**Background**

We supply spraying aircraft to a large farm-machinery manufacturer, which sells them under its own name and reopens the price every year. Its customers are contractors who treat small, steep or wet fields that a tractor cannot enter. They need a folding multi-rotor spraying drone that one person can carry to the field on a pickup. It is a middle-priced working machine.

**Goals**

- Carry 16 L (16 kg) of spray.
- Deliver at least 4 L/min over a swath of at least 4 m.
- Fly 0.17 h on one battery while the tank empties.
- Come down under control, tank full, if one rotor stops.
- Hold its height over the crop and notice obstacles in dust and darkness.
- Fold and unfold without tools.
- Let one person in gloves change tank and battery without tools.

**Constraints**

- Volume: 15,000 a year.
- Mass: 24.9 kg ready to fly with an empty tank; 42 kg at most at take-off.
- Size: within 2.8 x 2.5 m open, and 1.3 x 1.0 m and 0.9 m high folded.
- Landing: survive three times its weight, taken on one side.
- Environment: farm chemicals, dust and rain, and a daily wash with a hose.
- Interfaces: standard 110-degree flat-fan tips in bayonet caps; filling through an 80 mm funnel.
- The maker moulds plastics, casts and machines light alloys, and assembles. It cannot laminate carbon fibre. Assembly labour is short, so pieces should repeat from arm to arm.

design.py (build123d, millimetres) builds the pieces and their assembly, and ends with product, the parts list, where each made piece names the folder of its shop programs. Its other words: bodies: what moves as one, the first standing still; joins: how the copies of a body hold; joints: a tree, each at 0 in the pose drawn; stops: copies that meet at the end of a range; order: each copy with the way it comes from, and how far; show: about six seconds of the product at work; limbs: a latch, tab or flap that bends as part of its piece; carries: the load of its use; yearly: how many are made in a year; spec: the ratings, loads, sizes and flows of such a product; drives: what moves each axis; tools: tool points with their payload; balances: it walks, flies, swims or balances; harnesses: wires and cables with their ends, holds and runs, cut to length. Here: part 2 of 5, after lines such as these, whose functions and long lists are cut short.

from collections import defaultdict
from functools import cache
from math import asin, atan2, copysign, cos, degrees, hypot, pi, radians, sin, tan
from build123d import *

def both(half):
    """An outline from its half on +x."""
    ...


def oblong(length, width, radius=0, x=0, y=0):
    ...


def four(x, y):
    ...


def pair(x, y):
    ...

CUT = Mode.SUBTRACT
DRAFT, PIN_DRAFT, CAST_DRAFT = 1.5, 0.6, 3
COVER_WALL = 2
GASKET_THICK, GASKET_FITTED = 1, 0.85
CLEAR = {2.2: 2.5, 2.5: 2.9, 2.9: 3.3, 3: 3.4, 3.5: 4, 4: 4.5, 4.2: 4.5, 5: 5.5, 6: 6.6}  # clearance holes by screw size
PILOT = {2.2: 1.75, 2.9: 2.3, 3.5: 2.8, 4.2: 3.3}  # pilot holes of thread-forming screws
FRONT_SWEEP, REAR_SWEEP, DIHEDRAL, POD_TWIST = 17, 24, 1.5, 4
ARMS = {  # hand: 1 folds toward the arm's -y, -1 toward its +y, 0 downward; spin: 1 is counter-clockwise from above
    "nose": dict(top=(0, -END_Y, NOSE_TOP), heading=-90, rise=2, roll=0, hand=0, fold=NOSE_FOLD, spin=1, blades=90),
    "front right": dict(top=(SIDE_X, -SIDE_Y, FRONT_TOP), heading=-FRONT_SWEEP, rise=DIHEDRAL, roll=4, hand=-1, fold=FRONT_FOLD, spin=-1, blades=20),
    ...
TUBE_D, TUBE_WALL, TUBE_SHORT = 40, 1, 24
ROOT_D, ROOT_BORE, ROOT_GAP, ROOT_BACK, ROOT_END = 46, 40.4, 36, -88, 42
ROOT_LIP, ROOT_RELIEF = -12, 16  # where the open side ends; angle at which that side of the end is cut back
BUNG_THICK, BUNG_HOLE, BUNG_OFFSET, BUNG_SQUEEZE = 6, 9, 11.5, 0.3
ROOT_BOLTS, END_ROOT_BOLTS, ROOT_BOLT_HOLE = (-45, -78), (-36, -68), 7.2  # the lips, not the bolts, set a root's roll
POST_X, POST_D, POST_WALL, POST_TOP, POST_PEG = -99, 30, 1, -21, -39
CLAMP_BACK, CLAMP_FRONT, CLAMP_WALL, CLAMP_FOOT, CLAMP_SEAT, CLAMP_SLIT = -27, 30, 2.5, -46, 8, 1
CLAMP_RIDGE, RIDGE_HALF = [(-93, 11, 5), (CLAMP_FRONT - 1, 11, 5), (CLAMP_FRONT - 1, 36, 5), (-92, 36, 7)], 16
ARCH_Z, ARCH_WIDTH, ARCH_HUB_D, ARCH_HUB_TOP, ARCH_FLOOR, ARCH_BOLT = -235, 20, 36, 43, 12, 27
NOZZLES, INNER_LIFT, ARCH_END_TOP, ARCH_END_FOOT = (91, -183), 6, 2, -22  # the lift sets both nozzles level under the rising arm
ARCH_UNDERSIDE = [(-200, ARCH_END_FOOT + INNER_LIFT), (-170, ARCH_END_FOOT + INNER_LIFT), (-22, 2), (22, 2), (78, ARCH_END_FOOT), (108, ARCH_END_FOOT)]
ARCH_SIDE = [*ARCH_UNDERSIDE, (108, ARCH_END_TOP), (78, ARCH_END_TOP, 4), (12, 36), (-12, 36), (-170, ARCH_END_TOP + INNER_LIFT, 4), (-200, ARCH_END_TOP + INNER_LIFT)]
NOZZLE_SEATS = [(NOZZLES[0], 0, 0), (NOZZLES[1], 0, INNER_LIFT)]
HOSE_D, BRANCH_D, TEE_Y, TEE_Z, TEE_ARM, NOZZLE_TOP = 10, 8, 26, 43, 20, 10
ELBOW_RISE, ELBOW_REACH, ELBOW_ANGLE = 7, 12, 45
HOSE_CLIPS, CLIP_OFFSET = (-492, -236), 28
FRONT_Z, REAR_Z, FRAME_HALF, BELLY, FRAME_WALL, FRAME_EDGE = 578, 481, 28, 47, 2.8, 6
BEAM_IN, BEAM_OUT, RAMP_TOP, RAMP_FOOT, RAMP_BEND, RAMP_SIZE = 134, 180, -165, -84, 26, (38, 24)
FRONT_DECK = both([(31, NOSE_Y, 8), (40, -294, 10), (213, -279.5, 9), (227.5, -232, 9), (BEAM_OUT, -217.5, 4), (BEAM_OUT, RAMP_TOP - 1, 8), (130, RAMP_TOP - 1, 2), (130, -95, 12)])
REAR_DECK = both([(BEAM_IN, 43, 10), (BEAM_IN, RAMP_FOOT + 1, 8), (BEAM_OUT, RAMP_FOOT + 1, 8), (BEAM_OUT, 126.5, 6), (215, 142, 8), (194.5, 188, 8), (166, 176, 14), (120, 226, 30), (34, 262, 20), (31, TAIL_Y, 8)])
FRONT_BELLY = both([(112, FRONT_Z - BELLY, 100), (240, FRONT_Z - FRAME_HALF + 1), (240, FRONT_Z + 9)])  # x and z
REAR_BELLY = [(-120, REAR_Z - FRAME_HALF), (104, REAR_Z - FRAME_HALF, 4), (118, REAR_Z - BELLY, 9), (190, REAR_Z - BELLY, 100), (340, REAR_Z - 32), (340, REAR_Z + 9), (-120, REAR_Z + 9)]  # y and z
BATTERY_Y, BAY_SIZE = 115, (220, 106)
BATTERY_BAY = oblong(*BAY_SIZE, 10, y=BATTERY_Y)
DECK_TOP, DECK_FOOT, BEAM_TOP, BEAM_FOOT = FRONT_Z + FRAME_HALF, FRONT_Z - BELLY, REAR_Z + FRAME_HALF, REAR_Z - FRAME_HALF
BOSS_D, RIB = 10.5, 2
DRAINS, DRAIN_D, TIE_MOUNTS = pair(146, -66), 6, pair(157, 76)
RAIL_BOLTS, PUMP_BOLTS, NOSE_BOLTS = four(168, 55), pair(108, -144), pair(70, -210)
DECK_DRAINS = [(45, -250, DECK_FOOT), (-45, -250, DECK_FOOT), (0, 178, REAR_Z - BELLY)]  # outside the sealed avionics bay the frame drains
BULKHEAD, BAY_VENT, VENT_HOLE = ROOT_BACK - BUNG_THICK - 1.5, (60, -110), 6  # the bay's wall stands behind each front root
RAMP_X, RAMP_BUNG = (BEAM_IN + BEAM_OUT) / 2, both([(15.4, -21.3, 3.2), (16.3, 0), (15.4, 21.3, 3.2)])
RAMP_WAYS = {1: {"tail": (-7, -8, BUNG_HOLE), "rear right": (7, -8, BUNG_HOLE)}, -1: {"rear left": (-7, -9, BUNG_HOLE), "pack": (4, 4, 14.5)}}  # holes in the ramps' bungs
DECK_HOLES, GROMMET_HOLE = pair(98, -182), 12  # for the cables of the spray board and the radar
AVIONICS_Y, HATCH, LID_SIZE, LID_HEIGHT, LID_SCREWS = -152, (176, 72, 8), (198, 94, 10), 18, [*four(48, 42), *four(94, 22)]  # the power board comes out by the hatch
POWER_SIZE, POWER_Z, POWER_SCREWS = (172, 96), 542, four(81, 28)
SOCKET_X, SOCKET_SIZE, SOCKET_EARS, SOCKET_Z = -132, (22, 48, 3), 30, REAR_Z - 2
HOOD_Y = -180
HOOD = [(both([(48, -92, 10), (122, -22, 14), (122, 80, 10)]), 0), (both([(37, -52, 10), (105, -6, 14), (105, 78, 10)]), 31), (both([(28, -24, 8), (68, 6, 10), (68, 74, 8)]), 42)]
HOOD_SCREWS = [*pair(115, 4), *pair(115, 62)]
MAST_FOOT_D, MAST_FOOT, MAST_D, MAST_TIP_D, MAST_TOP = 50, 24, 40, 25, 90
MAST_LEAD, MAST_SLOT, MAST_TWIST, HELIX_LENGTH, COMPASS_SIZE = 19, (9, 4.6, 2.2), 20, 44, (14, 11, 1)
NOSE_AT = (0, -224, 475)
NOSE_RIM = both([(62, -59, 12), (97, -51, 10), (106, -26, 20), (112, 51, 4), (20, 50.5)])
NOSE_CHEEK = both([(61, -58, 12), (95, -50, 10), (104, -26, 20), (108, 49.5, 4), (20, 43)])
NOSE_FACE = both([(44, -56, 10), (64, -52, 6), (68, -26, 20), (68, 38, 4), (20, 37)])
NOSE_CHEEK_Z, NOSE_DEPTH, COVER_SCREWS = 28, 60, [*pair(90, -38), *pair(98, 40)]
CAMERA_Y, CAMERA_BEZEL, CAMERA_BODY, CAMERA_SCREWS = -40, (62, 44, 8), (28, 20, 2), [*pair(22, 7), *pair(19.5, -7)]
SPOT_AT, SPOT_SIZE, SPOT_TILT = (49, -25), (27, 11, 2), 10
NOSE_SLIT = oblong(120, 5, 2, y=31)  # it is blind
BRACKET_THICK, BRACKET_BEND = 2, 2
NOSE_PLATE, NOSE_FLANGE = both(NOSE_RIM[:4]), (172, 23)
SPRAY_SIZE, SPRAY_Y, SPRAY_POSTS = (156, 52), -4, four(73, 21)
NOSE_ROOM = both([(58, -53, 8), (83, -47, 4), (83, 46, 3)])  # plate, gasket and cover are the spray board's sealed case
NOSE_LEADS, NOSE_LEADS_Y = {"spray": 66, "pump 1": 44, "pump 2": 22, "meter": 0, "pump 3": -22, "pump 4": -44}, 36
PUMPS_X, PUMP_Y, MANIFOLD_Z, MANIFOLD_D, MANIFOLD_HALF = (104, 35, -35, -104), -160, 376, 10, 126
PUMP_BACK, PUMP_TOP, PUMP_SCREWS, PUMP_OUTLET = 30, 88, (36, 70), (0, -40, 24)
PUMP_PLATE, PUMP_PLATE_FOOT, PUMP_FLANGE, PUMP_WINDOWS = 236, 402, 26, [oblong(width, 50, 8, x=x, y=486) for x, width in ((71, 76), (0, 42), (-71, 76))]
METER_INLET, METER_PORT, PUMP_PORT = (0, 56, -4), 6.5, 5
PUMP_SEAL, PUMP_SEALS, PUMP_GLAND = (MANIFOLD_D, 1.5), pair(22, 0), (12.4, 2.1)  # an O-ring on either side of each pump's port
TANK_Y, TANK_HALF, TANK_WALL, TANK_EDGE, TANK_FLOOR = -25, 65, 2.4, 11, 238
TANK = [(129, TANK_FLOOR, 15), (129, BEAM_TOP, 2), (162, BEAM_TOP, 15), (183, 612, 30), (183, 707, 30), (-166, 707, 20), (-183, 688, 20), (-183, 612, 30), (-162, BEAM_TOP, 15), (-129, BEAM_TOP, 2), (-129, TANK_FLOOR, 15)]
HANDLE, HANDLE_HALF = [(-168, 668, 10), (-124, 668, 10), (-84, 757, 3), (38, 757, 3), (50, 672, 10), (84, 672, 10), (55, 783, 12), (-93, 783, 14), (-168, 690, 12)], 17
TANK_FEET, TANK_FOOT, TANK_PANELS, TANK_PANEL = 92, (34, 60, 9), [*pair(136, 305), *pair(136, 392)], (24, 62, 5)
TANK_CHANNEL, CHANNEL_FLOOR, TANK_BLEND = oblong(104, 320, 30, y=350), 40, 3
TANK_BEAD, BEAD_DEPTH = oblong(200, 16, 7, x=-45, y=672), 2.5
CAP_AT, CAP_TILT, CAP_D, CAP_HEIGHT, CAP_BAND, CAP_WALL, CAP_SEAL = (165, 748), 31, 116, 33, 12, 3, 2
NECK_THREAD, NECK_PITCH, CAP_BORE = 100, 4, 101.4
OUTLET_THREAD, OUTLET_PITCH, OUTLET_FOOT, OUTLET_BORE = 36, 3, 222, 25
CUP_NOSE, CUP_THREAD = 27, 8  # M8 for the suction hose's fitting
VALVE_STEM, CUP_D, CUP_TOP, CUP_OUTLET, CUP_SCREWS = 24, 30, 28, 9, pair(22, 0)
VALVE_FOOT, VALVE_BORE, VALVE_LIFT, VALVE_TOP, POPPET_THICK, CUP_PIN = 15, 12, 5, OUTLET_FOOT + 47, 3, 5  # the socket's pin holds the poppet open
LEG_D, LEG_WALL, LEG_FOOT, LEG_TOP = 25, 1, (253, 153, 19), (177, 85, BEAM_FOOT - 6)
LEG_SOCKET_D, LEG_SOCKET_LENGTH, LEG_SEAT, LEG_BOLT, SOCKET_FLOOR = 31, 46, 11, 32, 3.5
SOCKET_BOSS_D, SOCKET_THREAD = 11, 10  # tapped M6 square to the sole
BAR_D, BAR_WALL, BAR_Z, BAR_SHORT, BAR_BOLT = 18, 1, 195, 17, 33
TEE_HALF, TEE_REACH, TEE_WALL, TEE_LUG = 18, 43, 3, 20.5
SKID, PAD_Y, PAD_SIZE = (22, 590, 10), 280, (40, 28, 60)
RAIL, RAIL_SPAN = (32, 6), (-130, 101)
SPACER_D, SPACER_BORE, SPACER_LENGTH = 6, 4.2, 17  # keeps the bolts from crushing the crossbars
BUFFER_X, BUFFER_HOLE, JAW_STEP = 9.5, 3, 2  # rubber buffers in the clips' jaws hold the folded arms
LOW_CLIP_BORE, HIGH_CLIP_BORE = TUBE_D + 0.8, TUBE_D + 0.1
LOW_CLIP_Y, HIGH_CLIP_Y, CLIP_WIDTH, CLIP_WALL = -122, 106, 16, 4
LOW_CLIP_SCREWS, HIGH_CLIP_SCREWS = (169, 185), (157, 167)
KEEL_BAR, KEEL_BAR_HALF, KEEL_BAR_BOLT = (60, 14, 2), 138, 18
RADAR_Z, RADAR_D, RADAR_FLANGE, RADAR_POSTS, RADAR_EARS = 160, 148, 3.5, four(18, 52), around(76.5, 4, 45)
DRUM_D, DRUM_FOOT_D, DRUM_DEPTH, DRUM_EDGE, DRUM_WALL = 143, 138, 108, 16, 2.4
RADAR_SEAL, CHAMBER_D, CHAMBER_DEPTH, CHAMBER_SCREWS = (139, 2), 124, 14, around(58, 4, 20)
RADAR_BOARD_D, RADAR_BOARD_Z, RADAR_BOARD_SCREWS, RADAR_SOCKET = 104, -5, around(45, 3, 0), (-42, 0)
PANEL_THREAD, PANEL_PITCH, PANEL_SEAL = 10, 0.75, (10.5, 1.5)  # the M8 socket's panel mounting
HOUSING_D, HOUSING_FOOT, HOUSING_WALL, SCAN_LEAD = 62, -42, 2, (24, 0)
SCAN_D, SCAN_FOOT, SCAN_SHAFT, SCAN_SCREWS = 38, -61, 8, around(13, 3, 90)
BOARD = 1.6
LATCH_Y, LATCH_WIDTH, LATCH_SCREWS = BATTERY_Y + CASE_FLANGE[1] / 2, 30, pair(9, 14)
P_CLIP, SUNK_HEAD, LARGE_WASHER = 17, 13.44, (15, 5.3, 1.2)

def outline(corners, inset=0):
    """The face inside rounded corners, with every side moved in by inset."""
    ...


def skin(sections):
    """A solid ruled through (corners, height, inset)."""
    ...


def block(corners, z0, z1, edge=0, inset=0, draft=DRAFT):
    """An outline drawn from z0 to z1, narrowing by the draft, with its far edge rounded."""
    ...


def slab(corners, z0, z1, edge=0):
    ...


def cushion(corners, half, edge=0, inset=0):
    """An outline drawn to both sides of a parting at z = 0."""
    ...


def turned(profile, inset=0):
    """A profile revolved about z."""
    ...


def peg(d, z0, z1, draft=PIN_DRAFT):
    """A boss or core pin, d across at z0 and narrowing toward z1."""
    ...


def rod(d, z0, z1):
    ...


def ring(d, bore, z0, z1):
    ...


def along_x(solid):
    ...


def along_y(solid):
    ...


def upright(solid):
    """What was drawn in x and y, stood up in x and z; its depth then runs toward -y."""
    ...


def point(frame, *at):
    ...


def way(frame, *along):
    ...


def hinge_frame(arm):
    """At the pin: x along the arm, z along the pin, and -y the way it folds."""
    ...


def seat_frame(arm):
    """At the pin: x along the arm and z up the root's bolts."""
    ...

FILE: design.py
def make_blade_rest():
    """A soft saddle over the clamp's ridge, under the folded blades."""
    top = CLAMP_RIDGE[2][1]
    with BuildPart() as rest:
        add(block(oblong(22, 2 * RIDGE_HALF + 3.6, 1.6), top - 9, top + 1.5, 1.2))
        with GridLocations(7, 0, 3, 1):
            add(block(oblong(3.6, 2 * RIDGE_HALF + 5.2, 1.5), top - 9, top + 2.2, 1))  # ribs
        add(upright(cushion(CLAMP_RIDGE, RIDGE_HALF, 4)), mode=CUT)
    return rest.part


def make_boom_post():
    with BuildPart() as post:
        add(ring(POST_D, POST_D - 2 * POST_WALL, ARCH_Z + ARCH_FLOOR, POST_TOP))
        for z, d in ((POST_PEG, 5), (ARCH_Z + ARCH_BOLT, CLEAR[4])):
            with Locations(Pos(0, 0, z) * Rot(90, 0, 0)):
                Hole(d / 2)
    return post.part


def make_boom_arch(drilled=True):
    span, middle, foot = NOZZLES[0] - NOZZLES[1], sum(NOZZLES) / 2, ARCH_UNDERSIDE[2][1]
    side = upright(slab(ARCH_SIDE, -ARCH_WIDTH, ARCH_WIDTH))
    channel = block(oblong(span - 18, ARCH_WIDTH - 2 * COVER_WALL, 2, x=middle), ARCH_END_FOOT, ARCH_HUB_TOP, draft=1) & Pos(0, 0, -2.2) * side
    with BuildPart() as arch:
        add(block(oblong(span + ARCH_WIDTH, ARCH_WIDTH, 9.5, x=middle), ARCH_END_FOOT, ARCH_HUB_TOP, draft=1) & side)
        add(peg(ARCH_HUB_D, foot, ARCH_HUB_TOP))
        add(channel - peg(ARCH_HUB_D - 0.8, foot, ARCH_HUB_TOP, -PIN_DRAFT), mode=CUT)
        add(peg(POST_D + 0.1, ARCH_FLOOR, ARCH_HUB_TOP, -PIN_DRAFT), mode=CUT)
        add(peg(POST_D + 1, foot, ARCH_FLOOR - COVER_WALL, DRAFT), mode=CUT)
        with Locations(*NOZZLE_SEATS):
            add(peg(12.3, ARCH_END_TOP, ARCH_END_FOOT, -DRAFT), mode=CUT)
        if drilled:
            with Locations(Pos(0, 0, ARCH_BOLT) * Rot(90, 0, 0)):
                Hole(CLEAR[4] / 2)
    return arch.part


def make_tie_mount():
    with BuildPart() as saddle:
        add(slab(oblong(12, 12, 1.5), 0, 1))
        add(slab(oblong(4, 10), 1, 4))
        add(slab(oblong(4, 6), 1, 3), mode=CUT)
    return saddle.part


def elbow_mouth():
    return Pos(0, 0, ELBOW_RISE) * Rot(0, ELBOW_ANGLE, 0) * Pos(0, 0, ELBOW_REACH)


def make_hose_elbow():
    with BuildPart() as elbow:
        add(turned([(0, -10), (3.02, -10), (3.02, 0), (5, 0), (5, ELBOW_RISE), (0, ELBOW_RISE)]))
        add(elbow_mouth() * turned([(0, -ELBOW_REACH - 5, 0), (6, -ELBOW_REACH - 5, 4), (6, 0, 1), (0, 0)]))
        add([rod(4, -10, ELBOW_RISE), elbow_mouth() * rod(5, -ELBOW_REACH - 2, 0)], mode=CUT)
    return elbow.part


def make_hose_tee():
    """Push-in tee with a mounting lug, about its crossing."""
    lug, back = ARCH_BOLT - TEE_Z, ARCH_HUB_D / 2 - 0.2 - TEE_Y
    with BuildPart() as tee:
        add(along_x(rod(15, -TEE_ARM, TEE_ARM)))
        add(rod(14, 0, TEE_ARM))
        add(upright(slab(oblong(12, 17, 3, y=lug + 3), 0, -back)))
        add([along_x(rod(7, -TEE_ARM, TEE_ARM)), rod(6.5, 0, TEE_ARM), Pos(0, 0, lug) * along_y(rod(CLEAR[4], back, 1))], mode=CUT)
    return tee.part


def make_nozzle_body():
    """Bulkhead stem, flange and the anti-drip valve's bonnet."""
    with BuildPart() as body:
        add(rod(12, ARCH_END_FOOT, NOZZLE_TOP))
        add(rod(17, ARCH_END_FOOT - 26, ARCH_END_FOOT))
        add(Pos(0, 0, ARCH_END_FOOT - 6.5) * along_y(rod(11, 0, 17)))
        Hole(3)
    return body.part


def make_nozzle_cap():
    top = ARCH_END_FOOT - 13
    with BuildPart() as cap:
        add(turned([(4.5, top - 24), (12, top - 24, 3), (13.5, top - 14), (13.5, top, 2), (8.5, top), (8.5, top - 16), (4.5, top - 16)]))
        with PolarLocations(13.5, 10):
            add(slab(oblong(6, 3, 1), top - 18, top - 3))
    return cap.part


def make_nozzle_tip():
    top = ARCH_END_FOOT - 26
    with BuildPart() as tip:
        add(turned([(0.6, top - 16), (4.5, top - 16, 2), (4.5, top - 3), (8, top - 3), (8, top), (2.5, top), (2.5, top - 11), (0.6, top - 13)]))
        add(slab(oblong(10, 1.4), top - 16, top - 14), mode=CUT)
    return tip.part


def make_hose_clip():
    with BuildPart() as clip:
        with BuildSketch(Plane.YZ):
            Circle(TUBE_D / 2 + 1.5)
            with Locations((0, -CLIP_OFFSET)):
                Circle(HOSE_D / 2 + 2)
                Circle(HOSE_D / 2 + 0.1, mode=CUT)
            Circle(TUBE_D / 2, mode=CUT)
        extrude(amount=3, both=True)
    return clip.part


# ---------------------------------------------------------------- frame
def ramp_path():
    """The parting between the two levels, in y and z."""
    run, drop = RAMP_FOOT - RAMP_TOP, FRONT_Z - REAR_Z - 2 * RAMP_BEND
    slope = atan2(drop, run) + asin(2 * RAMP_BEND / hypot(run, drop))
    lead = RAMP_BEND * tan(slope / 2)
    return [(RAMP_FOOT - lead, REAR_Z, RAMP_BEND), (RAMP_TOP + lead, FRONT_Z, RAMP_BEND)]


def ramp(side, inset):
    start, end = RAMP_TOP - 11 - inset, RAMP_FOOT + 11 + inset
    edges = (Plane.YZ * outline([(end, 0), (end, REAR_Z), *ramp_path(), (start, FRONT_Z), (start, 0)])).edges()
    half, high = RAMP_SIZE[0] / 2 - inset, RAMP_SIZE[1] - inset
    section = outline(both([(half, 0), (half - high * tan(radians(2.5)), side * high, FRAME_EDGE - inset)]))
    return Solid.sweep(Pos(0, start, FRONT_Z) * (Plane.XZ * section), Wire([e for e in edges if e.bounding_box().min.Z > 1]))


def deck(corners, level, side, inset, belly, bay=None):
    solid = block(corners, level, level + (FRAME_HALF - inset if side > 0 else -BELLY - 5), inset=inset)
    if bay:
        solid -= block(bay, level, level + side * (BELLY + 6), inset=-inset, draft=-DRAFT)
    solid = (solid if side > 0 else solid & belly).solid()
    walls = [e for f in solid.faces() if abs(f.normal_at().Z) < 0.1 for e in f.edges()]
    crown = [e for f in solid.faces() if f.normal_at().Z * side > 0.1 for e in f.edges() if e in walls]
    return solid.fillet(FRAME_EDGE - inset, crown)


@cache
def frame_body(side, inset=0):
    """The frame above (1) or below (-1) its parting, or with an inset the room inside it."""
    front = deck(FRONT_DECK, FRONT_Z, side, inset, upright(block(FRONT_BELLY, 0, 400, inset=inset, draft=0)))
    rear = deck(REAR_DECK, REAR_Z, side, inset, along_x(block(REAR_BELLY, -300, 300, inset=inset, draft=0)), BATTERY_BAY)
    return front.fuse(rear, *[Pos(x, y) * ramp(side, inset) for x, y in pair(RAMP_X, 0)])


def root_bolts(arm):
    """Where each of a root's two upright bolts passes its middle, or on the end arms its back."""
    return [point(seat_frame(arm), x, 0, 0 if arm["hand"] else ROOT_D / 2 - 1.5) for x in (ROOT_BOLTS if arm["hand"] else END_ROOT_BOLTS)]


def root_notch(arm, side):
    """A root's seat in the upper or lower shell, open toward the parting. The root's lips lie against its flat, which sets the rotor's tilt."""
    r, hand = ROOT_D / 2, arm["hand"]
    level = seat_frame(arm) * Rot(hand * (POD_TWIST - arm["roll"]), 0, 0)
    flare = [(-r * cos(0.05), r * sin(0.05)), (-r - 2, -40), (r + 2, -40), (r * cos(0.05), r * sin(0.05))]
    span = (ROOT_BACK - 1, ROOT_END)
    seat = rod(ROOT_D, *span).fuse(slab([(y, z * side) for y, z in flare], *span))
    if hand:
        lean, slope = (tan(radians(angle)) for angle in (arm["roll"] - POD_TWIST, max(arm["roll"] - POD_TWIST, PIN_DRAFT)))
        flat = [(hand * (ROOT_LIP - 0.03 - side * ROOT_GAP / 2 * lean - (ROOT_GAP / 2 - z) * slope), side * z) for z in (40, -45)]
        seat -= slab([*flat, (-hand * 40, -side * 45), (-hand * 40, side * 40)], *span)
    elif side < 0:
        seat -= slab(oblong(60, 20, y=ROOT_LIP - 10), *span)
    if hand and arm["top"][1] < 0:  # the knuckle swings out through the shoulder's rear wall
        seat += slab([(0, side * 20), (-hand * 34, side * 20), (-hand * 34, -side * 30), (0, -side * 30)], -29, ROOT_END)
    return level * along_x(seat.solid())


def plan_frame(arm):
    """Over the pin at the floor's level, with x along the arm as seen from above."""
    return Pos(point(hinge_frame(arm), 0, 0, 0)[:2]) * Rot(0, 0, arm["heading"])


def bulkhead(side):
    """The avionics bay's front wall runs behind the three front roots, and along the side roots' lips to the shoulders."""
    root, nose = plan_frame(ARMS["front right"]), point(plan_frame(ARMS["nose"]), BULKHEAD, 0, 0)[1]
    turns = [point(root, x, y, 0)[:2] for x, y in ((BULKHEAD, -25), (BULKHEAD, 0.25 - ROOT_LIP), (-30, 0.25 - ROOT_LIP), (-30, 30))]
    bay, far = both([(27, nose), *turns, (turns[-1][0], RAMP_FOOT)]), FRONT_Z + side * (BELLY + 2)
    return block(bay, FRONT_Z, far, draft=-PIN_DRAFT) - block(bay, FRONT_Z, far, inset=RIB, draft=PIN_DRAFT)


def root_bung_frame(arm):
    """On the bulkhead behind a front root, with z along the arm; the nose arm's harness rises toward the parting."""
    height = FRONT_Z - (2 if arm["hand"] else 12)
    return plan_frame(arm) * Pos(BULKHEAD, 0, height) * Plane.YZ.location * Rot(0, 0, 180 * (arm["hand"] < 1))


def bulkhead_notches(side):
    """The ways of the three front harnesses through the bulkhead, open toward the parting."""
    notches = []
    for arm in (arm for arm in ARMS.values() if arm["top"][1] < 0 and (arm["hand"] or side < 0)):
        x, y, z = point(root_bung_frame(arm), BUNG_OFFSET, 0, -RIB / 2)
        notches.append(Pos(x, y) * Rot(0, 0, arm["heading"]) * block(oblong(3 * RIB, BUNG_HOLE + 4), FRONT_Z, z + side * (BUNG_HOLE / 2 + 2)))
    return notches


def ramp_bung(side):
    """Shuts a ramp round the harnesses that come up it."""
    with BuildPart() as bung:
        add(slab(RAMP_BUNG, 0, BUNG_THICK))
        for x, y, d in RAMP_WAYS[side].values():
            with Locations((x, y)):
                Hole(d / 2)
    return bung.part


def make_right_ramp_bung():
    return ramp_bung(1)


def make_left_ramp_bung():
    return ramp_bung(-1)


def root_pillars(arm):
    """On the end arms the bolts' bosses rise inside the root up to its back, so that each bolt clamps a solid stack."""
    under_back = seat_frame(arm) * along_x(rod(ROOT_BORE, ROOT_BACK, 0).fuse(slab(oblong(ROOT_GAP, 20, y=-10), ROOT_BACK, 0)))
    return [Pos(x, y) * peg(BOSS_D - 0.4, z, z - ROOT_D, -PIN_DRAFT) & under_back for x, y, z in root_bolts(arm)]


def frame_bolts():
    """Each through-bolt's x and y, the level of the parting there, and the depth of its seat under it."""
    roots = [(x, y, FRONT_Z if y < 0 else REAR_Z, BELLY) for arm in ARMS.values() for x, y, _ in root_bolts(arm)]
    return roots + [(x, y, FRONT_Z, BELLY) for x, y in PUMP_BOLTS + NOSE_BOLTS] + [(x, y, REAR_Z, FRAME_HALF) for x, y in RAIL_BOLTS]


def frame_webs(side):
    """Saddles under the roots, bolt bosses, stiffening ribs and the bulkhead of one shell."""
    webs = [Pos(x, y) * peg(BOSS_D, level, level + side * (BELLY + 2), -PIN_DRAFT) for x, y, level, _ in frame_bolts()]
    for arm in ARMS.values():
        for k, (x, y, _) in enumerate(root_bolts(arm)):
            level = FRONT_Z if y < 0 else REAR_Z
            width, shift = (26, 13 * arm["hand"]) if k and arm["hand"] else (44 if arm["hand"] and y < 0 else 62 if arm["hand"] else 72, 0)
            webs.append(Pos(x, y) * Rot(0, 0, arm["heading"]) * block(oblong(RIB, width, y=shift), level, level + side * (BELLY + 2), draft=-PIN_DRAFT))
    floor = FRONT_Z + side * ((FRAME_HALF if side > 0 else BELLY) - FRAME_WALL)
    webs += [block(oblong(RIB - 0.3, 60, x=x, y=y), floor - side * 6, floor + side * 2, draft=-1) for x, y in pair(62, -251) + pair(96, -251)]
    webs += [block(oblong(RIB - 0.3, 90, x=x, y=y), REAR_Z + side * 19, REAR_Z + side * (BELLY + 2), draft=-PIN_DRAFT) for x, y in pair(58, 210) + pair(94, 210) if side > 0]
    return (Part() + [*webs, bulkhead(side)]) & frame_body(side, FRAME_WALL / 2)


def mast_frames():
    """Each positioning aerial stands over the outer bolt of a front root; its lead goes down on the side of +y."""
    return [Pos(*root_bolts(arm)[0][:2], DECK_TOP) * Rot(0, 0, arm["heading"] + (180 if arm["hand"] > 0 else 0) - MAST_TWIST * arm["hand"]) for arm in (ARMS["front right"], ARMS["front left"])]


def make_upper_shell():
    screws = [(x, y + HOOD_Y) for x, y in HOOD_SCREWS] + [(x, y + AVIONICS_Y) for x, y in LID_SCREWS]
    clips = [p for x in HIGH_CLIP_SCREWS for p in pair(x, HIGH_CLIP_Y)] + [(x, LATCH_Y + y) for x, y in LATCH_SCREWS]
    with BuildPart() as shell:
        add(frame_body(1))
        add(frame_body(1, FRAME_WALL), mode=CUT)
        add(frame_webs(1))
        add([*(root_notch(arm, 1) for arm in ARMS.values()), *bulkhead_notches(1)], mode=CUT)
        with Locations(*[(x, y, level) for x, y, level, _ in frame_bolts()]):
            add(peg(CLEAR[5], FRAME_HALF, 0, -PIN_DRAFT), mode=CUT)
        with Locations(*[(x, y, DECK_TOP) for x, y in screws], *[(x, y, BEAM_TOP) for x, y in clips]):
            add(peg(7, -1, -11))
            add(peg(PILOT[3.5], 0, -11), mode=CUT)
        add(block(oblong(*HATCH, y=AVIONICS_Y), DECK_TOP, DECK_TOP - 4), mode=CUT)
        add(block(oblong(*SOCKET_SIZE, x=SOCKET_X, y=BATTERY_Y), BEAM_TOP, BEAM_TOP - 4, inset=-0.5), mode=CUT)
        add(block(oblong(12, 2 * SOCKET_EARS + 10, 4, SOCKET_X, BATTERY_Y), BEAM_TOP, BEAM_TOP - 4, inset=-0.5), mode=CUT)
        with Locations(*mast_frames()):
            add(block(oblong(*MAST_SLOT, y=MAST_LEAD), 0, -FRAME_WALL), mode=CUT)
    return shell.part


def make_lower_shell(drilled=True):
    with BuildPart() as shell:
        add(frame_body(-1))
        with Locations(*[(x, y, level - depth) for x, y, level, depth in frame_bolts()[:-6]]):
            add(peg(BOSS_D + 1, 0, 14, -DRAFT))
        add(frame_body(-1, FRAME_WALL), mode=CUT)
        add(frame_webs(-1))
        add([*(root_notch(arm, -1) for arm in ARMS.values()), *bulkhead_notches(-1)], mode=CUT)
        add(root_pillars(ARMS["nose"]) + root_pillars(ARMS["tail"]))
        add([Pos(x, y) * peg(CLEAR[5], level - depth, level + 20, -PIN_DRAFT) for x, y, level, depth in frame_bolts()], mode=CUT)
        with Locations(*[(x, y + AVIONICS_Y) for x, y in POWER_SCREWS]):
            add(peg(6.4, POWER_Z, DECK_FOOT + 1, -PIN_DRAFT))
            add(peg(PILOT[2.9], POWER_Z, DECK_FOOT + 2.2), mode=CUT)
        for y, floor in ((BATTERY_Y - SOCKET_EARS, BEAM_FOOT), (BATTERY_Y + SOCKET_EARS, REAR_Z - BELLY)):
            with Locations((SOCKET_X, y)):
                add(peg(7.5, SOCKET_Z, floor + 1, -DRAFT))
                add(peg(PILOT[3.5], SOCKET_Z, SOCKET_Z - 11), mode=CUT)
                add(peg(4, SOCKET_Z - 13, floor, -DRAFT), mode=CUT)
        with Locations(*DECK_HOLES):
            add(peg(GROMMET_HOLE, DECK_FOOT, DECK_FOOT + 4, -PIN_DRAFT), mode=CUT)
        with Locations(BAY_VENT):
            add(peg(VENT_HOLE, DECK_FOOT, DECK_FOOT + 4, -PIN_DRAFT), mode=CUT)
        if drilled:
            with Locations(*DRAINS):
                add(rod(DRAIN_D, BEAM_FOOT, BEAM_FOOT + FRAME_WALL), mode=CUT)
            with Locations(*DECK_DRAINS):
                add(rod(DRAIN_D, 0, FRAME_WALL), mode=CUT)
    return shell.part


def hood_body(inset=0):
    (foot, _), (shoulder, z1), (crown, z2) = HOOD
    return skin([(foot, 0, 1.3 * inset), (shoulder, z1 - 0.8 * inset, 0.7 * inset), (crown, z2 - inset, 0.6 * inset)])


def hood_vents():
    """Slots in the brow and in both cheeks."""
    brow = [Pos(x, -74) * block(oblong(6, 20, 1.5), HOOD[1][1], 2) for x in range(-32, 33, 8)]
    return brow + [Pos(side * (58 + 7 * k), -58 + 5.6 * k) * Rot(0, 0, side * 39) * block(oblong(6.5, 13, 1.5), HOOD[1][1], 2) for side in (1, -1) for k in range(6)]


def make_hood():
    with BuildPart() as hood:
        add(hood_body())
        add(hood_body(COVER_WALL), mode=CUT)
        niches = [oblong(40, 8, 3.9, x=x + copysign(16, x), y=y) for x, y in HOOD_SCREWS]
        add([block(niche, 0, HOOD[2][1], inset=-COVER_WALL, draft=-1) & hood_body(COVER_WALL / 2) for niche in niches])
        add([block(niche, COVER_WALL, HOOD[2][1], draft=-1) for niche in niches], mode=CUT)
        with Locations(*HOOD_SCREWS):
            add(peg(CLEAR[3.5], 0, COVER_WALL), mode=CUT)
        add(hood_vents(), mode=CUT)
    return hood.part


def make_avionics_lid():
    with BuildPart() as lid:
        add(block(oblong(*LID_SIZE), 0, 2, draft=CAST_DRAFT))
        add(block(oblong(*HATCH), 0, LID_HEIGHT, 3, inset=-1.8, draft=CAST_DRAFT))
        add(block(oblong(*HATCH), 0, LID_HEIGHT - 1.8, 1.5, draft=CAST_DRAFT), mode=CUT)
        with GridLocations(12, 0, 10, 1):
            add(block(oblong(2.2, 54, 1), LID_HEIGHT, LID_HEIGHT + 6, draft=CAST_DRAFT))
        with Locations(*LID_SCREWS):
            add(peg(CLEAR[3.5], 0, 2, -CAST_DRAFT), mode=CUT)
    return lid.part


def make_lid_gasket():
    with BuildPart() as gasket:
        add(slab(oblong(*LID_SIZE), 0, GASKET_THICK))
        add(slab(oblong(*HATCH), 0, GASKET_THICK), mode=CUT)
        with Locations(*LID_SCREWS):
            Hole(CLEAR[3.5] / 2)
    return gasket.part


def make_mast_foot():
    """Bonded to the deck round the washer of a root's bolt, and clear of that bolt's load."""
    r, seat, hole = MAST_FOOT_D / 2, MAST_D / 2 + 2, LARGE_WASHER[0] / 2 + 0.2
    with BuildPart() as foot:
        add(turned([(hole, 0), (r, 0), (r - 0.6, MAST_FOOT - 3, 1), (seat, MAST_FOOT - 3), (seat - 0.4, 2.5, 1), (hole + 0.1, 2.5)]))
        add(block(oblong(*MAST_SLOT, y=MAST_LEAD), 0, 4, draft=-1), mode=CUT)
    return foot.part


def make_compass():
    with BuildPart() as compass:
        add(slab(oblong(*COMPASS_SIZE, y=-2), -4, 0))
    return compass.part


def make_mast_radome():
    r, tip, seat, z = MAST_D / 2, MAST_TIP_D / 2, MAST_D / 2 + 1.85, MAST_FOOT - 3
    with BuildPart() as radome:
        add(turned([(seat - 1.8, z - 4), (seat - 0.1, z - 4), (seat, z), (MAST_FOOT_D / 2 - 1, z), (MAST_FOOT_D / 2 - 1.2, z + 1.5), (r, z + 7, 2), (tip, MAST_TOP, 3), (0, MAST_TOP),
                    (0, MAST_TOP - COVER_WALL), (tip - 1.8, MAST_TOP - COVER_WALL, 1), (r - COVER_WALL, z + 6, 3), (seat - 2, z + 1, 2)]))
    return radome.part


# ---------------------------------------------------------------- nose and pumps
def nose_body(inset=0):
    return skin([(NOSE_RIM, 0, inset), (NOSE_CHEEK, NOSE_CHEEK_Z - 0.4 * inset, inset), (NOSE_FACE, NOSE_DEPTH - inset, 0.8 * inset)])


def spot_frames():
    return [Pos(side * SPOT_AT[0], SPOT_AT[1], NOSE_DEPTH - COVER_WALL) * Rot(0, 0, side * SPOT_TILT) for side in (1, -1)]


def make_nose_cover():
    back = NOSE_DEPTH - COVER_WALL
    with BuildPart() as cover:
        add(nose_body())
        fillet(cover.edges().group_by(Axis.Z)[-1], 2)
        add(nose_body(COVER_WALL), mode=CUT)
        add([Pos(x, y) * peg(10, 0, NOSE_DEPTH, -1) & nose_body(COVER_WALL / 2) for x, y in COVER_SCREWS])
        with Locations(*COVER_SCREWS):
            add(peg(6.8, 22, NOSE_DEPTH, -1), mode=CUT)
            add(peg(CLEAR[3], 22, 0, -3), mode=CUT)
        with Locations(*[(x, y + CAMERA_Y) for x, y in CAMERA_SCREWS]):
            add(peg(5, back, back - 4))
            add(peg(PILOT[2.2], NOSE_DEPTH, back - 4), mode=CUT)
        add(block(oblong(*CAMERA_BODY, y=CAMERA_Y), NOSE_DEPTH, back, inset=-0.3), mode=CUT)
        add(block(NOSE_SLIT, back, back - 3, inset=-1.6))
        add(block(NOSE_SLIT, NOSE_DEPTH, back - 1.4), mode=CUT)
        with Locations(*spot_frames()):
            add(block(oblong(*SPOT_SIZE), COVER_WALL, 0, inset=-0.2), mode=CUT)
    return cover.part


def make_camera():
    with BuildPart() as camera:
        add(slab(oblong(*CAMERA_BEZEL, y=-2), 0, 4, 2))
        add(slab(oblong(*CAMERA_BODY), -16, 0))
        add(turned([(0, 4), (11, 4), (10, 11), (7.5, 11), (7, 9), (0, 10)]))
        with Locations(*CAMERA_SCREWS):
            Hole(CLEAR[2.2] / 2)
    return camera.part


def make_spotlight():
    with BuildPart() as lamp:
        add(slab(oblong(*SPOT_SIZE), 0, COVER_WALL))
        add(block(oblong(*SPOT_SIZE), -10, 0, inset=-2, draft=0))
    return lamp.part


def bent_flange(width, length):
    """A bracket's bend and flange: the plate's back is z = 0, the flange's top y = 0, and it reaches toward -z."""
    t, r = BRACKET_THICK, BRACKET_BEND
    return along_x(slab([(-8, 0), (-t, 0, r), (-t, t - length), (0, t - length), (0, t, r + t), (-8, t)], -width / 2, width / 2))


def make_nose_plate():
    top = DECK_FOOT - NOSE_AT[2]
    with BuildPart() as plate:
        add(slab(NOSE_PLATE, -BRACKET_THICK, 0))
        add(Pos(0, top, -BRACKET_THICK) * bent_flange(*NOSE_FLANGE))
        with Locations(*[(x, NOSE_LEADS_Y) for x in NOSE_LEADS.values()]):
            Hole(GROMMET_HOLE / 2)
        with Locations(*COVER_SCREWS, *[(x, y + SPRAY_Y) for x, y in SPRAY_POSTS]):
            Hole(4.2 / 2)  # self-clinching M3 nuts and standoffs
        with Locations(*[(x, top, NOSE_AT[1] - y) for x, y in NOSE_BOLTS]):
            add(along_y(rod(CLEAR[5], -BRACKET_THICK, 0)), mode=CUT)
    return plate.part


def make_nose_gasket():
    with BuildPart() as gasket:
        add(slab(NOSE_PLATE, 0, GASKET_THICK))
        add(slab(NOSE_ROOM, 0, GASKET_THICK), mode=CUT)
        with Locations(*COVER_SCREWS):
            Hole(CLEAR[3] / 2)
    return gasket.part


def pump_screws():
    return [(x, MANIFOLD_Z + z - DECK_FOOT) for x in (*PUMPS_X, 0) for z in PUMP_SCREWS]


def pump_plate():
    return both([(PUMP_PLATE / 2, PUMP_PLATE_FOOT - DECK_FOOT, 8), (PUMP_PLATE / 2, -8)])


def make_pump_bracket():
    """y up from the belly and z aft from the pumps' backs."""
    with BuildPart() as bracket:
        add(slab(pump_plate(), 0, BRACKET_THICK))
        add(bent_flange(PUMP_PLATE, PUMP_FLANGE))
        add([Pos(0, -DECK_FOOT) * slab(window, 0, BRACKET_THICK) for window in PUMP_WINDOWS], mode=CUT)
        with Locations(*pump_screws()):
            Hole(CLEAR[4] / 2)
        with Locations(*[(x, 0, y - PUMP_Y - PUMP_BACK) for x, y in PUMP_BOLTS]):
            add(along_y(rod(CLEAR[5], -BRACKET_THICK, 0)), mode=CUT)
    return bracket.part

def make_pump():
    """Valve head, motor case and outlet elbow, about the inlet gallery."""
    _, out_y, out_z = PUMP_OUTLET
    with BuildPart() as pump:
        add(slab(oblong(54, 50, 9), -24, 28, 4))
        add(slab(oblong(59, 55, 8), -24, -16))
        add(slab(oblong(59, 55, 8), 12, 18))
        add(turned([(0, 28), (24, 28), (24, PUMP_TOP, 5), (0, PUMP_TOP)]))
        add(slab(oblong(16, 12, 2, y=PUMP_BACK - 6), 28, PUMP_TOP - 10))
        add(Pos(0, -20) * turned([(0, -39), (5.5, -39, 3), (5.5, -24), (0, -24)]))  # bleed screw
        add(Pos(0, 0, 4) * along_y(rod(13, out_y, 0)))
        add(Pos(0, out_y) * turned([(0, -5), (7.5, -5, 4), (7.5, out_z), (0, out_z)]))
        add([rod(30, 34, PUMP_TOP - 10), rod(6.06, 12, PUMP_TOP), rod(20, 17, 27)], mode=CUT)
        add([along_x(rod(MANIFOLD_D, -30, 30)), Pos(0, 0, 2) * along_y(rod(5, out_y, 0)), Pos(0, out_y) * rod(7, -1, out_z)], mode=CUT)
        with Locations(*[(0, PUMP_BACK, z) for z in PUMP_SCREWS]):
            add(along_y(rod(4, -9, 0)), mode=CUT)
        with Locations(*PUMP_SEALS):
            add(along_x(rod(PUMP_GLAND[0], -PUMP_GLAND[1] / 2, PUMP_GLAND[1] / 2)), mode=CUT)
    return pump.part


def make_pump_rotor():
    """Shaft, magnet and the eccentric that works the diaphragm."""
    with BuildPart() as rotor:
        add(rod(6, 12.05, PUMP_TOP - 0.5))
        add(rod(29, 36, PUMP_TOP - 12))
        add(Pos(1.5, 0) * rod(16, 19, 25))
    return rotor.part


def make_flow_meter():
    """The meter's case behind the bracket, and its outlet's banjo round the manifold."""
    _, in_y, in_z = METER_INLET
    with BuildPart() as meter:
        add(slab(oblong(44, 34, 5, y=PUMP_BACK + 17), 26, 84, 3))
        add(Pos(0, in_y) * rod(15, in_z, 26))
        add(along_x(slab([(-9, -9, 8), (43, -9, 8), (43, 27), (33, 27), (33, 9, 3), (-9, 9, 8)], -4.8, 4.8)))
        add([along_x(rod(MANIFOLD_D + 0.1, -6, 6)), along_y(rod(6, 0, 40)), Pos(0, 38) * rod(5.6, -2, 30), Pos(0, 0, 30) * along_y(rod(5, 36, in_y)), Pos(0, in_y) * rod(7, in_z, 34)], mode=CUT)
        with Locations(*[(0, PUMP_BACK, z) for z in PUMP_SCREWS]):
            add(along_y(rod(4, 0, 11)), mode=CUT)
        add(slab(oblong(60, BRACKET_THICK, y=PUMP_BACK + BRACKET_THICK / 2), 20, 90), mode=CUT)
    return meter.part


def make_manifold():
    with BuildPart() as pipe:
        add(along_x(ring(MANIFOLD_D, MANIFOLD_D - 2, -MANIFOLD_HALF, MANIFOLD_HALF)))
        with Locations(*[(x, 0) for x in PUMPS_X]):
            add(along_y(rod(PUMP_PORT, -MANIFOLD_D, 0)), mode=CUT)
        add(along_y(rod(METER_PORT, 0, MANIFOLD_D)), mode=CUT)
    return pipe.part


# ---------------------------------------------------------------- tank
def cap_frame():
    """In the tank: the middle of the cap's top, with z up its axis."""
    return Pos(CAP_AT[0], 0, CAP_AT[1]) * Rot(0, CAP_TILT, 0)


def tank_body(inset=0, neck=0):
    """The tank's outside, or with an inset the room in it; neck: how far the filler runs on past its rim."""
    outlet, sump = OUTLET_THREAD / 2 - inset, OUTLET_FOOT + 1.1 * inset
    growths = [upright(cushion(HANDLE, HANDLE_HALF - inset, 8 - inset, inset)),
               *(upright(cushion(oblong(*TANK_FOOT, x=x, y=z), 46 - inset, 6 - inset, inset)) for x, z in pair(TANK_FEET, TANK_FLOOR - 1)),
               cap_frame() * rod(NECK_THREAD - 2 * inset, -100, neck - CAP_WALL - CAP_SEAL)]
    with BuildPart() as body:
        add(upright(cushion(TANK, TANK_HALF - inset, TANK_EDGE - inset, inset)))
        for growth in growths:
            before = body.part
            add(growth)
            fillet(new_edges(before, growth, combined=body.part), TANK_BLEND + inset)
        add(turned([(0, sump), (outlet, sump, 3 - inset), (outlet, TANK_FLOOR - 1.5 + 0.7 * inset, 1 + inset), (outlet + 20, TANK_FLOOR + 4 + 0.7 * inset), (0, TANK_FLOOR + 9)]))
        add(upright(block(TANK_CHANNEL, TANK_HALF + 1 - inset, CHANNEL_FLOOR - inset, 8 + inset, -0.6 * inset, 28)), mode=CUT)  # room for the suction hose and the meter
        add([upright(block(TANK_BEAD, side * (TANK_HALF + 1 - inset), side * (TANK_HALF - BEAD_DEPTH - inset), 2, -0.4 * inset, 45)) for side in (1, -1)], mode=CUT)  # a bead across each shoulder
        add([upright(block(oblong(*TANK_PANEL, x=x, y=z), TANK_HALF + 1, 5 - inset, 2.5 + inset, -inset, 2)) for x, z in TANK_PANELS], mode=CUT)  # stiffening panels
    return body.part


def make_tank():
    with BuildPart() as tank:
        add(tank_body())
        add(tank_body(TANK_WALL, 1), mode=CUT)
        add(rod(OUTLET_BORE, OUTLET_FOOT, TANK_FLOOR), mode=CUT)
    return tank.part


def make_tank_cap():
    r, thread, band = CAP_D / 2, CAP_BORE / 2, -CAP_BAND
    with BuildPart() as cap:
        add(turned([(0, -CAP_WALL), (thread, -CAP_WALL), (thread + 0.3, -CAP_HEIGHT), (thread + CAP_WALL, -CAP_HEIGHT), (thread + CAP_WALL + 0.3, band), (thread + CAP_WALL, 0, 3), (0, 0)]))
        add(turned([(thread + 1, band), (r, band), (r - 0.2, -2, 0.7), (r - 2, -2, 0.7), (r - 2.2, band + 2.5), (thread + 1, band + 2.5)]))  # rim band
        with PolarLocations(r - 3.5, 24):
            add(block(oblong(5, 4, 1.5), band, 2 - CAP_HEIGHT, draft=1))  # grip ribs
        add(peg(VENT_HOLE, 0, -CAP_WALL, -1), mode=CUT)
    return cap.part


def make_tank_valve():
    """Cap nut, strainer, and the stem with the poppet's seat at its top."""
    nut, stem, bore, foot = OUTLET_THREAD / 2, VALVE_STEM / 2, VALVE_BORE / 2, CUP_Z + VALVE_FOOT
    with BuildPart() as valve:
        add(turned([(bore, foot), (stem - 4, foot), (stem, foot + 4), (stem, OUTLET_FOOT - 4), (nut + 4, OUTLET_FOOT - 4, 2), (nut + 4, OUTLET_FOOT + 13), (nut, OUTLET_FOOT + 13), (nut, OUTLET_FOOT),
                    (11, OUTLET_FOOT), (10.5, VALVE_TOP + 3, 2), (2.1, VALVE_TOP + 3), (2.1, VALVE_TOP), (9, VALVE_TOP), (9, OUTLET_FOOT), (bore, OUTLET_FOOT)]))
        with PolarLocations(9, 6):
            add(slab(oblong(9, 6), OUTLET_FOOT + 3, VALVE_TOP - 3), mode=CUT)
        add(ring(VALVE_STEM + 1, VALVE_STEM - 3, foot + 5, foot + 7.6), mode=CUT)
    return valve.part


def make_valve_poppet():
    """Lifted by the socket's pin; with the tank out, its spring shuts it on the seat."""
    tip, head, r = CUP_Z + VALVE_FOOT + VALVE_LIFT, OUTLET_FOOT + VALVE_LIFT, VALVE_BORE / 2 + 1
    return make_round((0, tip), (2, tip), (2, head), (r, head), (r, head + POPPET_THICK), (2, head + POPPET_THICK), (2, VALVE_TOP + 3 + VALVE_LIFT), (0, VALVE_TOP + 3 + VALVE_LIFT))


def cup_outlet():
    return Pos(0, 0, CUP_OUTLET) * along_y(peg(6.1, -8, -70, -PIN_DRAFT))


def cup_bore():
    return peg(VALVE_STEM, 3, CUP_TOP, -0.5)


def make_tank_socket(tapped=True):
    with BuildPart() as socket:
        add(block(oblong(56, 16, 7), 0, 3))
        add(peg(CUP_D + 0.6, 0, CUP_TOP))
        add(block(oblong(13, 18, 1, y=-18), 0, CUP_OUTLET + 6.5))
        add(block(oblong(8.5, 10.5, 1, y=-19.5), 0, 3), mode=CUT)
        add(cup_bore(), mode=CUT)
        add(peg(VALVE_STEM + 2, CUP_TOP, CUP_TOP - 3, 20), mode=CUT)
        add(Pos(0, 0, CUP_OUTLET) * along_y(rod(CUP_THREAD, -CUP_NOSE, 0)) if tapped else cup_outlet(), mode=CUT)
        add(peg(CUP_PIN, 3, VALVE_FOOT + VALVE_LIFT, DRAFT))
        with Locations(*CUP_SCREWS):
            add(peg(CLEAR[4], 0, 3, -1), mode=CUT)
    return socket.part


# ---------------------------------------------------------------- landing gear
def leg_line(i=1, j=1):
    """The foot and the top of the leg in the quarter i, j."""
    return [Vector(i * x, j * y, z) for x, y, z in (LEG_FOOT, LEG_TOP)]


def leg_frame(i=1, j=1):
    """At the foot: z up the leg and x level."""
    foot, top = leg_line(i, j)
    return Plane(foot, x_dir=Vector(0, 0, 1).cross(top - foot), z_dir=top - foot).location


def leg_sizes():
    """Length, lean from upright, and how far up the leg the crossbar meets it."""
    foot, top = leg_line()
    return (top - foot).length, (top - foot).get_angle(Vector(0, 0, 1)), (top - foot).length * (BAR_Z - foot.Z) / (top.Z - foot.Z)


def tee_frame(i=1, j=1):
    """Where the crossbar meets a leg: y up the leg, x outward."""
    foot, top = leg_line(i, j)
    normal = Vector(i, 0, 0).cross(top - foot)
    return Plane(point(leg_frame(i, j), 0, 0, leg_sizes()[2]), x_dir=(top - foot).cross(normal), z_dir=normal).location


def tee_branch():
    """In a tee: z along the crossbar."""
    return Plane((0, 0, 0), x_dir=(0, 0, 1), z_dir=way(tee_frame().inverse(), -1, 0, 0)).location


def socket_sole():
    """In a leg socket: the slanted face that it stands on."""
    return Rot(-leg_sizes()[1], 0, 0)


def make_leg_socket(drilled=True):
    sole = socket_sole()
    boss = Pos(point(sole, 0, 0, SOCKET_THREAD / 2)[:2])
    with BuildPart() as socket:
        add(peg(LEG_SOCKET_D + 0.4, -6, LEG_SOCKET_LENGTH, 0.8))
        add(sole * rod(60, -20, 0), mode=CUT)
        add(peg(LEG_D + 0.1, LEG_SEAT, LEG_SOCKET_LENGTH, -0.8), mode=CUT)
        add(peg(LEG_D - 2, LEG_SEAT, -6, CAST_DRAFT) - sole * rod(60, -20, SOCKET_FLOOR), mode=CUT)
        add(boss * peg(SOCKET_BOSS_D, LEG_SEAT + 2, -2, -CAST_DRAFT) & sole * rod(60, 1, SOCKET_THREAD))
        add(boss * peg(3.4, LEG_SEAT, 2, CAST_DRAFT), mode=CUT)
        if drilled:
            add(sole * rod(6, -1, SOCKET_THREAD + 1), mode=CUT)
            add(Pos(0, 0, LEG_BOLT) * along_x(rod(CLEAR[4], -20, 20)), mode=CUT)
    return socket.part


def make_leg():
    length = leg_sizes()[0]
    with BuildPart() as leg:
        add(ring(LEG_D, LEG_D - 2 * LEG_WALL, LEG_SEAT, length - LEG_SEAT))
        add([Pos(0, 0, z) * along_x(rod(CLEAR[4], -LEG_D, LEG_D)) for z in (LEG_BOLT, length - LEG_BOLT)], mode=CUT)
    return leg.part


def tee_bores():
    return [along_y(rod(LEG_D, -TEE_HALF - 2, TEE_HALF + 2)), tee_branch() * rod(BAR_D, 0, TEE_REACH + 2)]


def tee_bolts():
    """Through the crossbar and through the outer lug: x, y and the height of the seat."""
    return [(*point(tee_branch(), 0, 0, BAR_BOLT)[:2], BAR_D / 2 + TEE_WALL + 1), (TEE_LUG, 0, 4.5)]


def gear_tee(side):
    """Half of the clamp that ties a crossbar to a leg."""
    r, bar, (through, lug) = LEG_D / 2 + TEE_WALL, BAR_D / 2 + TEE_WALL, tee_bolts()
    with BuildPart() as tee:
        add(along_y(turned([(0, -TEE_HALF - 0.8), (r, -TEE_HALF, 1), (r, TEE_HALF, 1), (0, TEE_HALF + 0.8)])))
        add(tee_branch() * turned([(0, 0), (bar, 0), (bar, TEE_REACH, 1), (0, TEE_REACH + 0.6)]))
        add(Pos(through[:2]) * peg(10, 0, through[2], 2))
        add(block(oblong(14, 11, 4, x=TEE_LUG - 2), 0, lug[2]))
        split(bisect_by=Plane.XY.offset(CLAMP_SLIT / 2))
        add(tee_bores(), mode=CUT)
        add([Pos(x, y) * peg(CLEAR[4], 0, seat, -PIN_DRAFT) for x, y, seat in tee_bolts()], mode=CUT)
        if side < 0:
            mirror(about=Plane.XY, mode=Mode.REPLACE)
    return tee.part


def make_gear_tee():
    return gear_tee(1)


def make_gear_tee_back():
    return gear_tee(-1)


def make_crossbar():
    end = tee_frame().position.X
    with BuildPart() as bar:
        add(along_x(ring(BAR_D, BAR_D - 2 * BAR_WALL, BAR_SHORT - end, end - BAR_SHORT)))
        add([Plane((x, y, 0), z_dir=way(tee_frame(), 0, 0, 1)) * rod(CLEAR[4], -BAR_D, BAR_D) for x, y in pair(end - BAR_BOLT, 0)], mode=CUT)
        with Locations(*pair(KEEL_BAR_BOLT, 0)):
            Hole(CLEAR[4] / 2)
            add(rod(SPACER_D + 0.5, 0, BAR_D), mode=CUT)
    return bar.part


def make_skid():
    with BuildPart() as skid:
        add(slab(oblong(*SKID[:2]), -SKID[2], 0))
        with Locations((0, LEG_FOOT[1]), (0, -LEG_FOOT[1])):
            Hole(CLEAR[6] / 2)
    return skid.part


def make_skid_pad():
    """It is pushed along z over the skid's end."""
    width, high, length = PAD_SIZE
    with BuildPart() as pad:
        add(block(oblong(width, high, 8), 0, length, 5, draft=0))
        add(slab(oblong(SKID[0], SKID[2]), 0, SKID[1] / 2 - PAD_Y + length / 2), mode=CUT)
        with GridLocations(10, 19, 3, 2):
            add(peg(5, 0, length - 12), mode=CUT)
    return pad.part


def make_gear_rail():
    with BuildPart() as rail:
        add(slab(oblong(RAIL[0], RAIL_SPAN[1] - RAIL_SPAN[0], y=sum(RAIL_SPAN) / 2), -RAIL[1], 0))
        for x, y, d in rail_holes():
            with Locations((x, y)):
                Hole(d / 2)
        with Locations((0, LEG_TOP[1]), (0, -LEG_TOP[1])):
            CounterSinkHole(CLEAR[6] / 2, SUNK_HEAD / 2, counter_sink_angle=90)
    return rail.part


def rail_holes():
    """Bolt holes to either side, so that one rail serves left and right, and the low clip's threads."""
    return [*((x, y, CLEAR[5]) for x, y in four(LEG_TOP[0] - RAIL_BOLTS[0][0], RAIL_BOLTS[0][1])), *((x - LEG_TOP[0], LOW_CLIP_Y, 4) for x in LOW_CLIP_SCREWS)]


def folded_tube(name, y):
    """x and z of a folded arm's tube where it passes y."""
    folded = hinge_frame(ARMS[name]) * Rot(0, 0, -ARMS[name]["fold"])
    x, _, z = point(folded, (y - folded.position.Y) / way(folded, 1, 0, 0)[1], 0, 0)
    return x, z


def arm_clip(centre, bore, stalk, foot, screws, hole, drilled):
    """A C that opens outward, on a stalk and a foot; x outward, y up, parted at z = 0."""
    (x, y), r, t, half = centre, bore / 2, CLIP_WALL, CLIP_WIDTH / 2
    lip = r + JAW_STEP
    jaw = [(15, lip, 0.8), (15, lip + t, 0.8), (4, lip + t, 2), (1, r + t, 2), (-r - t, r + t, r + t - 0.1)]
    mouth = [(-r, r, r - 0.1), (2, r, 1), (4.8, lip, 1)]
    corners = [*mouth, *jaw, *((a, -b, c) for a, b, c in reversed(mouth + jaw))]
    with BuildPart() as clip:
        add(Pos(x, y) * cushion(corners, half))
        add(cushion(stalk, 2))
        add(cushion(foot, half - 0.5))
        if drilled:
            add([Pos(at, foot[0][1]) * along_y(rod(hole, -1, CLIP_WALL + 1)) for at in screws], mode=CUT)
            add(Pos(x + BUFFER_X, y) * along_y(rod(BUFFER_HOLE, -lip - t - 1, lip + t + 1)), mode=CUT)
    return clip.part


def buffer_seats(name, y, bore):
    """In a clip: on each jaw, with z toward the tube."""
    x, z = folded_tube(name, y)
    return [Pos(x + BUFFER_X, z + side * (bore / 2 + JAW_STEP)) * Rot(90 * side, 0, 0) for side in (1, -1)]


def make_clip_buffer():
    stem = BUFFER_HOLE / 2
    return make_round((0, -CLIP_WALL - 2.5), (stem - 0.4, -CLIP_WALL - 2.5), (stem + 0.6, -CLIP_WALL), (stem, -CLIP_WALL), (stem, 0), (4, 0), (4, 3.5, 3), (0, 3.5))


def make_low_clip(drilled=True):
    """Under the rail's front end, for a rear arm."""
    (x, z), top = folded_tube("rear right", LOW_CLIP_Y), LEG_TOP[2]
    foot = [(160, top - CLIP_WALL), (x - 22, top - CLIP_WALL), (x - 22, top), (160, top)]
    return arm_clip((x, z), LOW_CLIP_BORE, [(190, top - 2), (x - 17, z - 14), (x - 22.5, top - 2)], foot, LOW_CLIP_SCREWS, CLEAR[4], drilled)


def make_high_clip(drilled=True):
    """On the beam's top, for a front arm."""
    (x, z), top = folded_tube("front right", HIGH_CLIP_Y), BEAM_TOP + CLIP_WALL
    foot = [(152, BEAM_TOP), (181, BEAM_TOP, 5), (x - 20.6, z - 4), (x - 24.4, z - 4), (177.4, top, 1.5), (152, top)]
    return arm_clip((x, z), HIGH_CLIP_BORE, [(180, top + 2), (x - 6, z - 21.5), (x - 16, z - 15.5), (x - 22.5, z - 6)], foot, HIGH_CLIP_SCREWS, CLEAR[3.5], drilled)


def keel_bar_holes():
    return [*four(KEEL_BAR_BOLT, tee_frame().position.Y), *RADAR_POSTS, *((x, y + TANK_Y) for x, y in CUP_SCREWS)]


def keel_bar_section():
    width, high, t = KEEL_BAR
    return both([(width / 2 - t, -t, 1), (width / 2 - t, -high, 0.5), (width / 2, -high, 0.5), (width / 2, 0, 2)])


def make_radar_bracket():
    with BuildPart() as bracket:
        add(upright(slab(keel_bar_section(), -KEEL_BAR_HALF, KEEL_BAR_HALF)))
        with Locations(*keel_bar_holes()):
            Hole(CLEAR[4] / 2)
    return bracket.part


# ---------------------------------------------------------------- radar
def radar_post_top():
    return BAR_Z - BAR_D / 2 - KEEL_BAR[2] - RADAR_Z


def make_radar_base():
    r, seal = CHAMBER_D / 2, sum(RADAR_SEAL) / 2
    with BuildPart() as base:
        add(turned([(0, 1), (r - 2.6, 1), (r - 2, -CHAMBER_DEPTH), (r, -CHAMBER_DEPTH), (r + 0.5, 0), (seal - 1.4, 0), (seal - 1.25, 1.5), (seal + 1.25, 1.5), (seal + 1.4, 0),
                    (RADAR_D / 2, 0), (RADAR_D / 2 - 0.2, RADAR_FLANGE), (0, RADAR_FLANGE)]))
        with PolarLocations(77.5, 4, 45):
            add(block(oblong(10, 12, 4), 0, RADAR_FLANGE, draft=CAST_DRAFT))
        with Locations(*RADAR_EARS):
            add(peg(CLEAR[2.9], 0, RADAR_FLANGE, -CAST_DRAFT), mode=CUT)
        add([block(oblong(2.4, length, 1, x=side * x), RADAR_FLANGE, RADAR_FLANGE + 6, draft=CAST_DRAFT) for x, length in ((6, 120), (18, 84), (29, 110), (54, 70), (62, 44)) for side in (1, -1)])  # fins
        with Locations(*RADAR_POSTS):
            add(peg(8, radar_post_top(), RADAR_FLANGE, -DRAFT))
            add(peg(PILOT[4.2] + 0.3, radar_post_top(), radar_post_top() - 12, DRAFT), mode=CUT)
        with Locations(*CHAMBER_SCREWS):
            add(peg(6.5, -CHAMBER_DEPTH, 1, -2))
            add(peg(PILOT[2.9] + 0.2, -CHAMBER_DEPTH, 8.2 - CHAMBER_DEPTH, DRAFT), mode=CUT)
        with Locations(*RADAR_BOARD_SCREWS):
            add(peg(6, RADAR_BOARD_Z, 1, -CAST_DRAFT))
            add(peg(PILOT[2.9] + 0.2, RADAR_BOARD_Z, 1, DRAFT), mode=CUT)
        with Locations(RADAR_SOCKET):
            add(peg(PANEL_THREAD + 0.2, 1, RADAR_FLANGE, -CAST_DRAFT), mode=CUT)
    return base.part


def make_radar_socket():
    """From the board up: a shoulder with its O-ring's groove, the panel thread and the M8 spigot."""
    shoulder, r = 1 - RADAR_BOARD_Z, PANEL_THREAD / 2
    return make_round((0, 0), (r, 0), (r, 2.5), (8.2, 2.5), (8.2, shoulder), (7.1, shoulder), (7.1, shoulder - 1.15), (r, shoulder - 1.15), (r, 14), (4, 14), (4, 20), (0, 20))


def make_radar_housing():
    r, t, top = HOUSING_D / 2, HOUSING_WALL, -CHAMBER_DEPTH
    with BuildPart() as housing:
        add(turned([(6, HOUSING_FOOT), (r - 0.9, HOUSING_FOOT, 2), (r, top - t, 1), (CHAMBER_D / 2 - 0.1, top - t), (CHAMBER_D / 2, top), (r - t, top, 2), (r - t - 0.9, HOUSING_FOOT + t, 1), (6.1, HOUSING_FOOT + t)]))
        with Locations(*CHAMBER_SCREWS):
            add(peg(CLEAR[2.9], top - t, top, -CAST_DRAFT), mode=CUT)
        for at, d in (*((at, CLEAR[2.5]) for at in SCAN_SCREWS), (SCAN_LEAD, 5.4)):
            with Locations(at):
                add(peg(d, HOUSING_FOOT, HOUSING_FOOT + t, -CAST_DRAFT), mode=CUT)
    return housing.part


def make_radar_cover():
    r, foot, t = DRUM_D / 2, DRUM_FOOT_D / 2, DRUM_WALL
    with BuildPart() as cover:
        add(turned([(0, -DRUM_DEPTH), (foot, -DRUM_DEPTH, DRUM_EDGE), (r, -3), (RADAR_D / 2 - 0.6, -2.4), (RADAR_D / 2 - 0.5, 0), (0, 0)]))
        with PolarLocations(75.3, 4, 45):
            add(block(oblong(10, 7, 3), 0, -10))
        add(turned([(0, t - DRUM_DEPTH), (foot - t, t - DRUM_DEPTH, DRUM_EDGE - t), (r - t, 0), (0, 0)]), mode=CUT)
        with Locations(*RADAR_EARS):
            add(peg(PILOT[2.9], 0, -10), mode=CUT)
    return cover.part


def make_scan_stator():
    with BuildPart() as stator:
        add(ring(SCAN_D, SCAN_SHAFT + 0.06, HOUSING_FOOT - 5, HOUSING_FOOT))
        add(ring(SCAN_D - 6, SCAN_SHAFT + 0.06, SCAN_FOOT + 4.05, HOUSING_FOOT - 5))
        add(slab(oblong(10, 7, 1, x=SCAN_LEAD[0] - 2), HOUSING_FOOT - 5, HOUSING_FOOT - 3))
        with Locations(SCAN_LEAD):
            add(rod(4.8, HOUSING_FOOT - 3, RADAR_BOARD_Z - BOARD))  # its four spring contacts press on the base board
        with Locations(*SCAN_SCREWS):
            add(rod(2.5, HOUSING_FOOT - 5, HOUSING_FOOT), mode=CUT)
    return stator.part
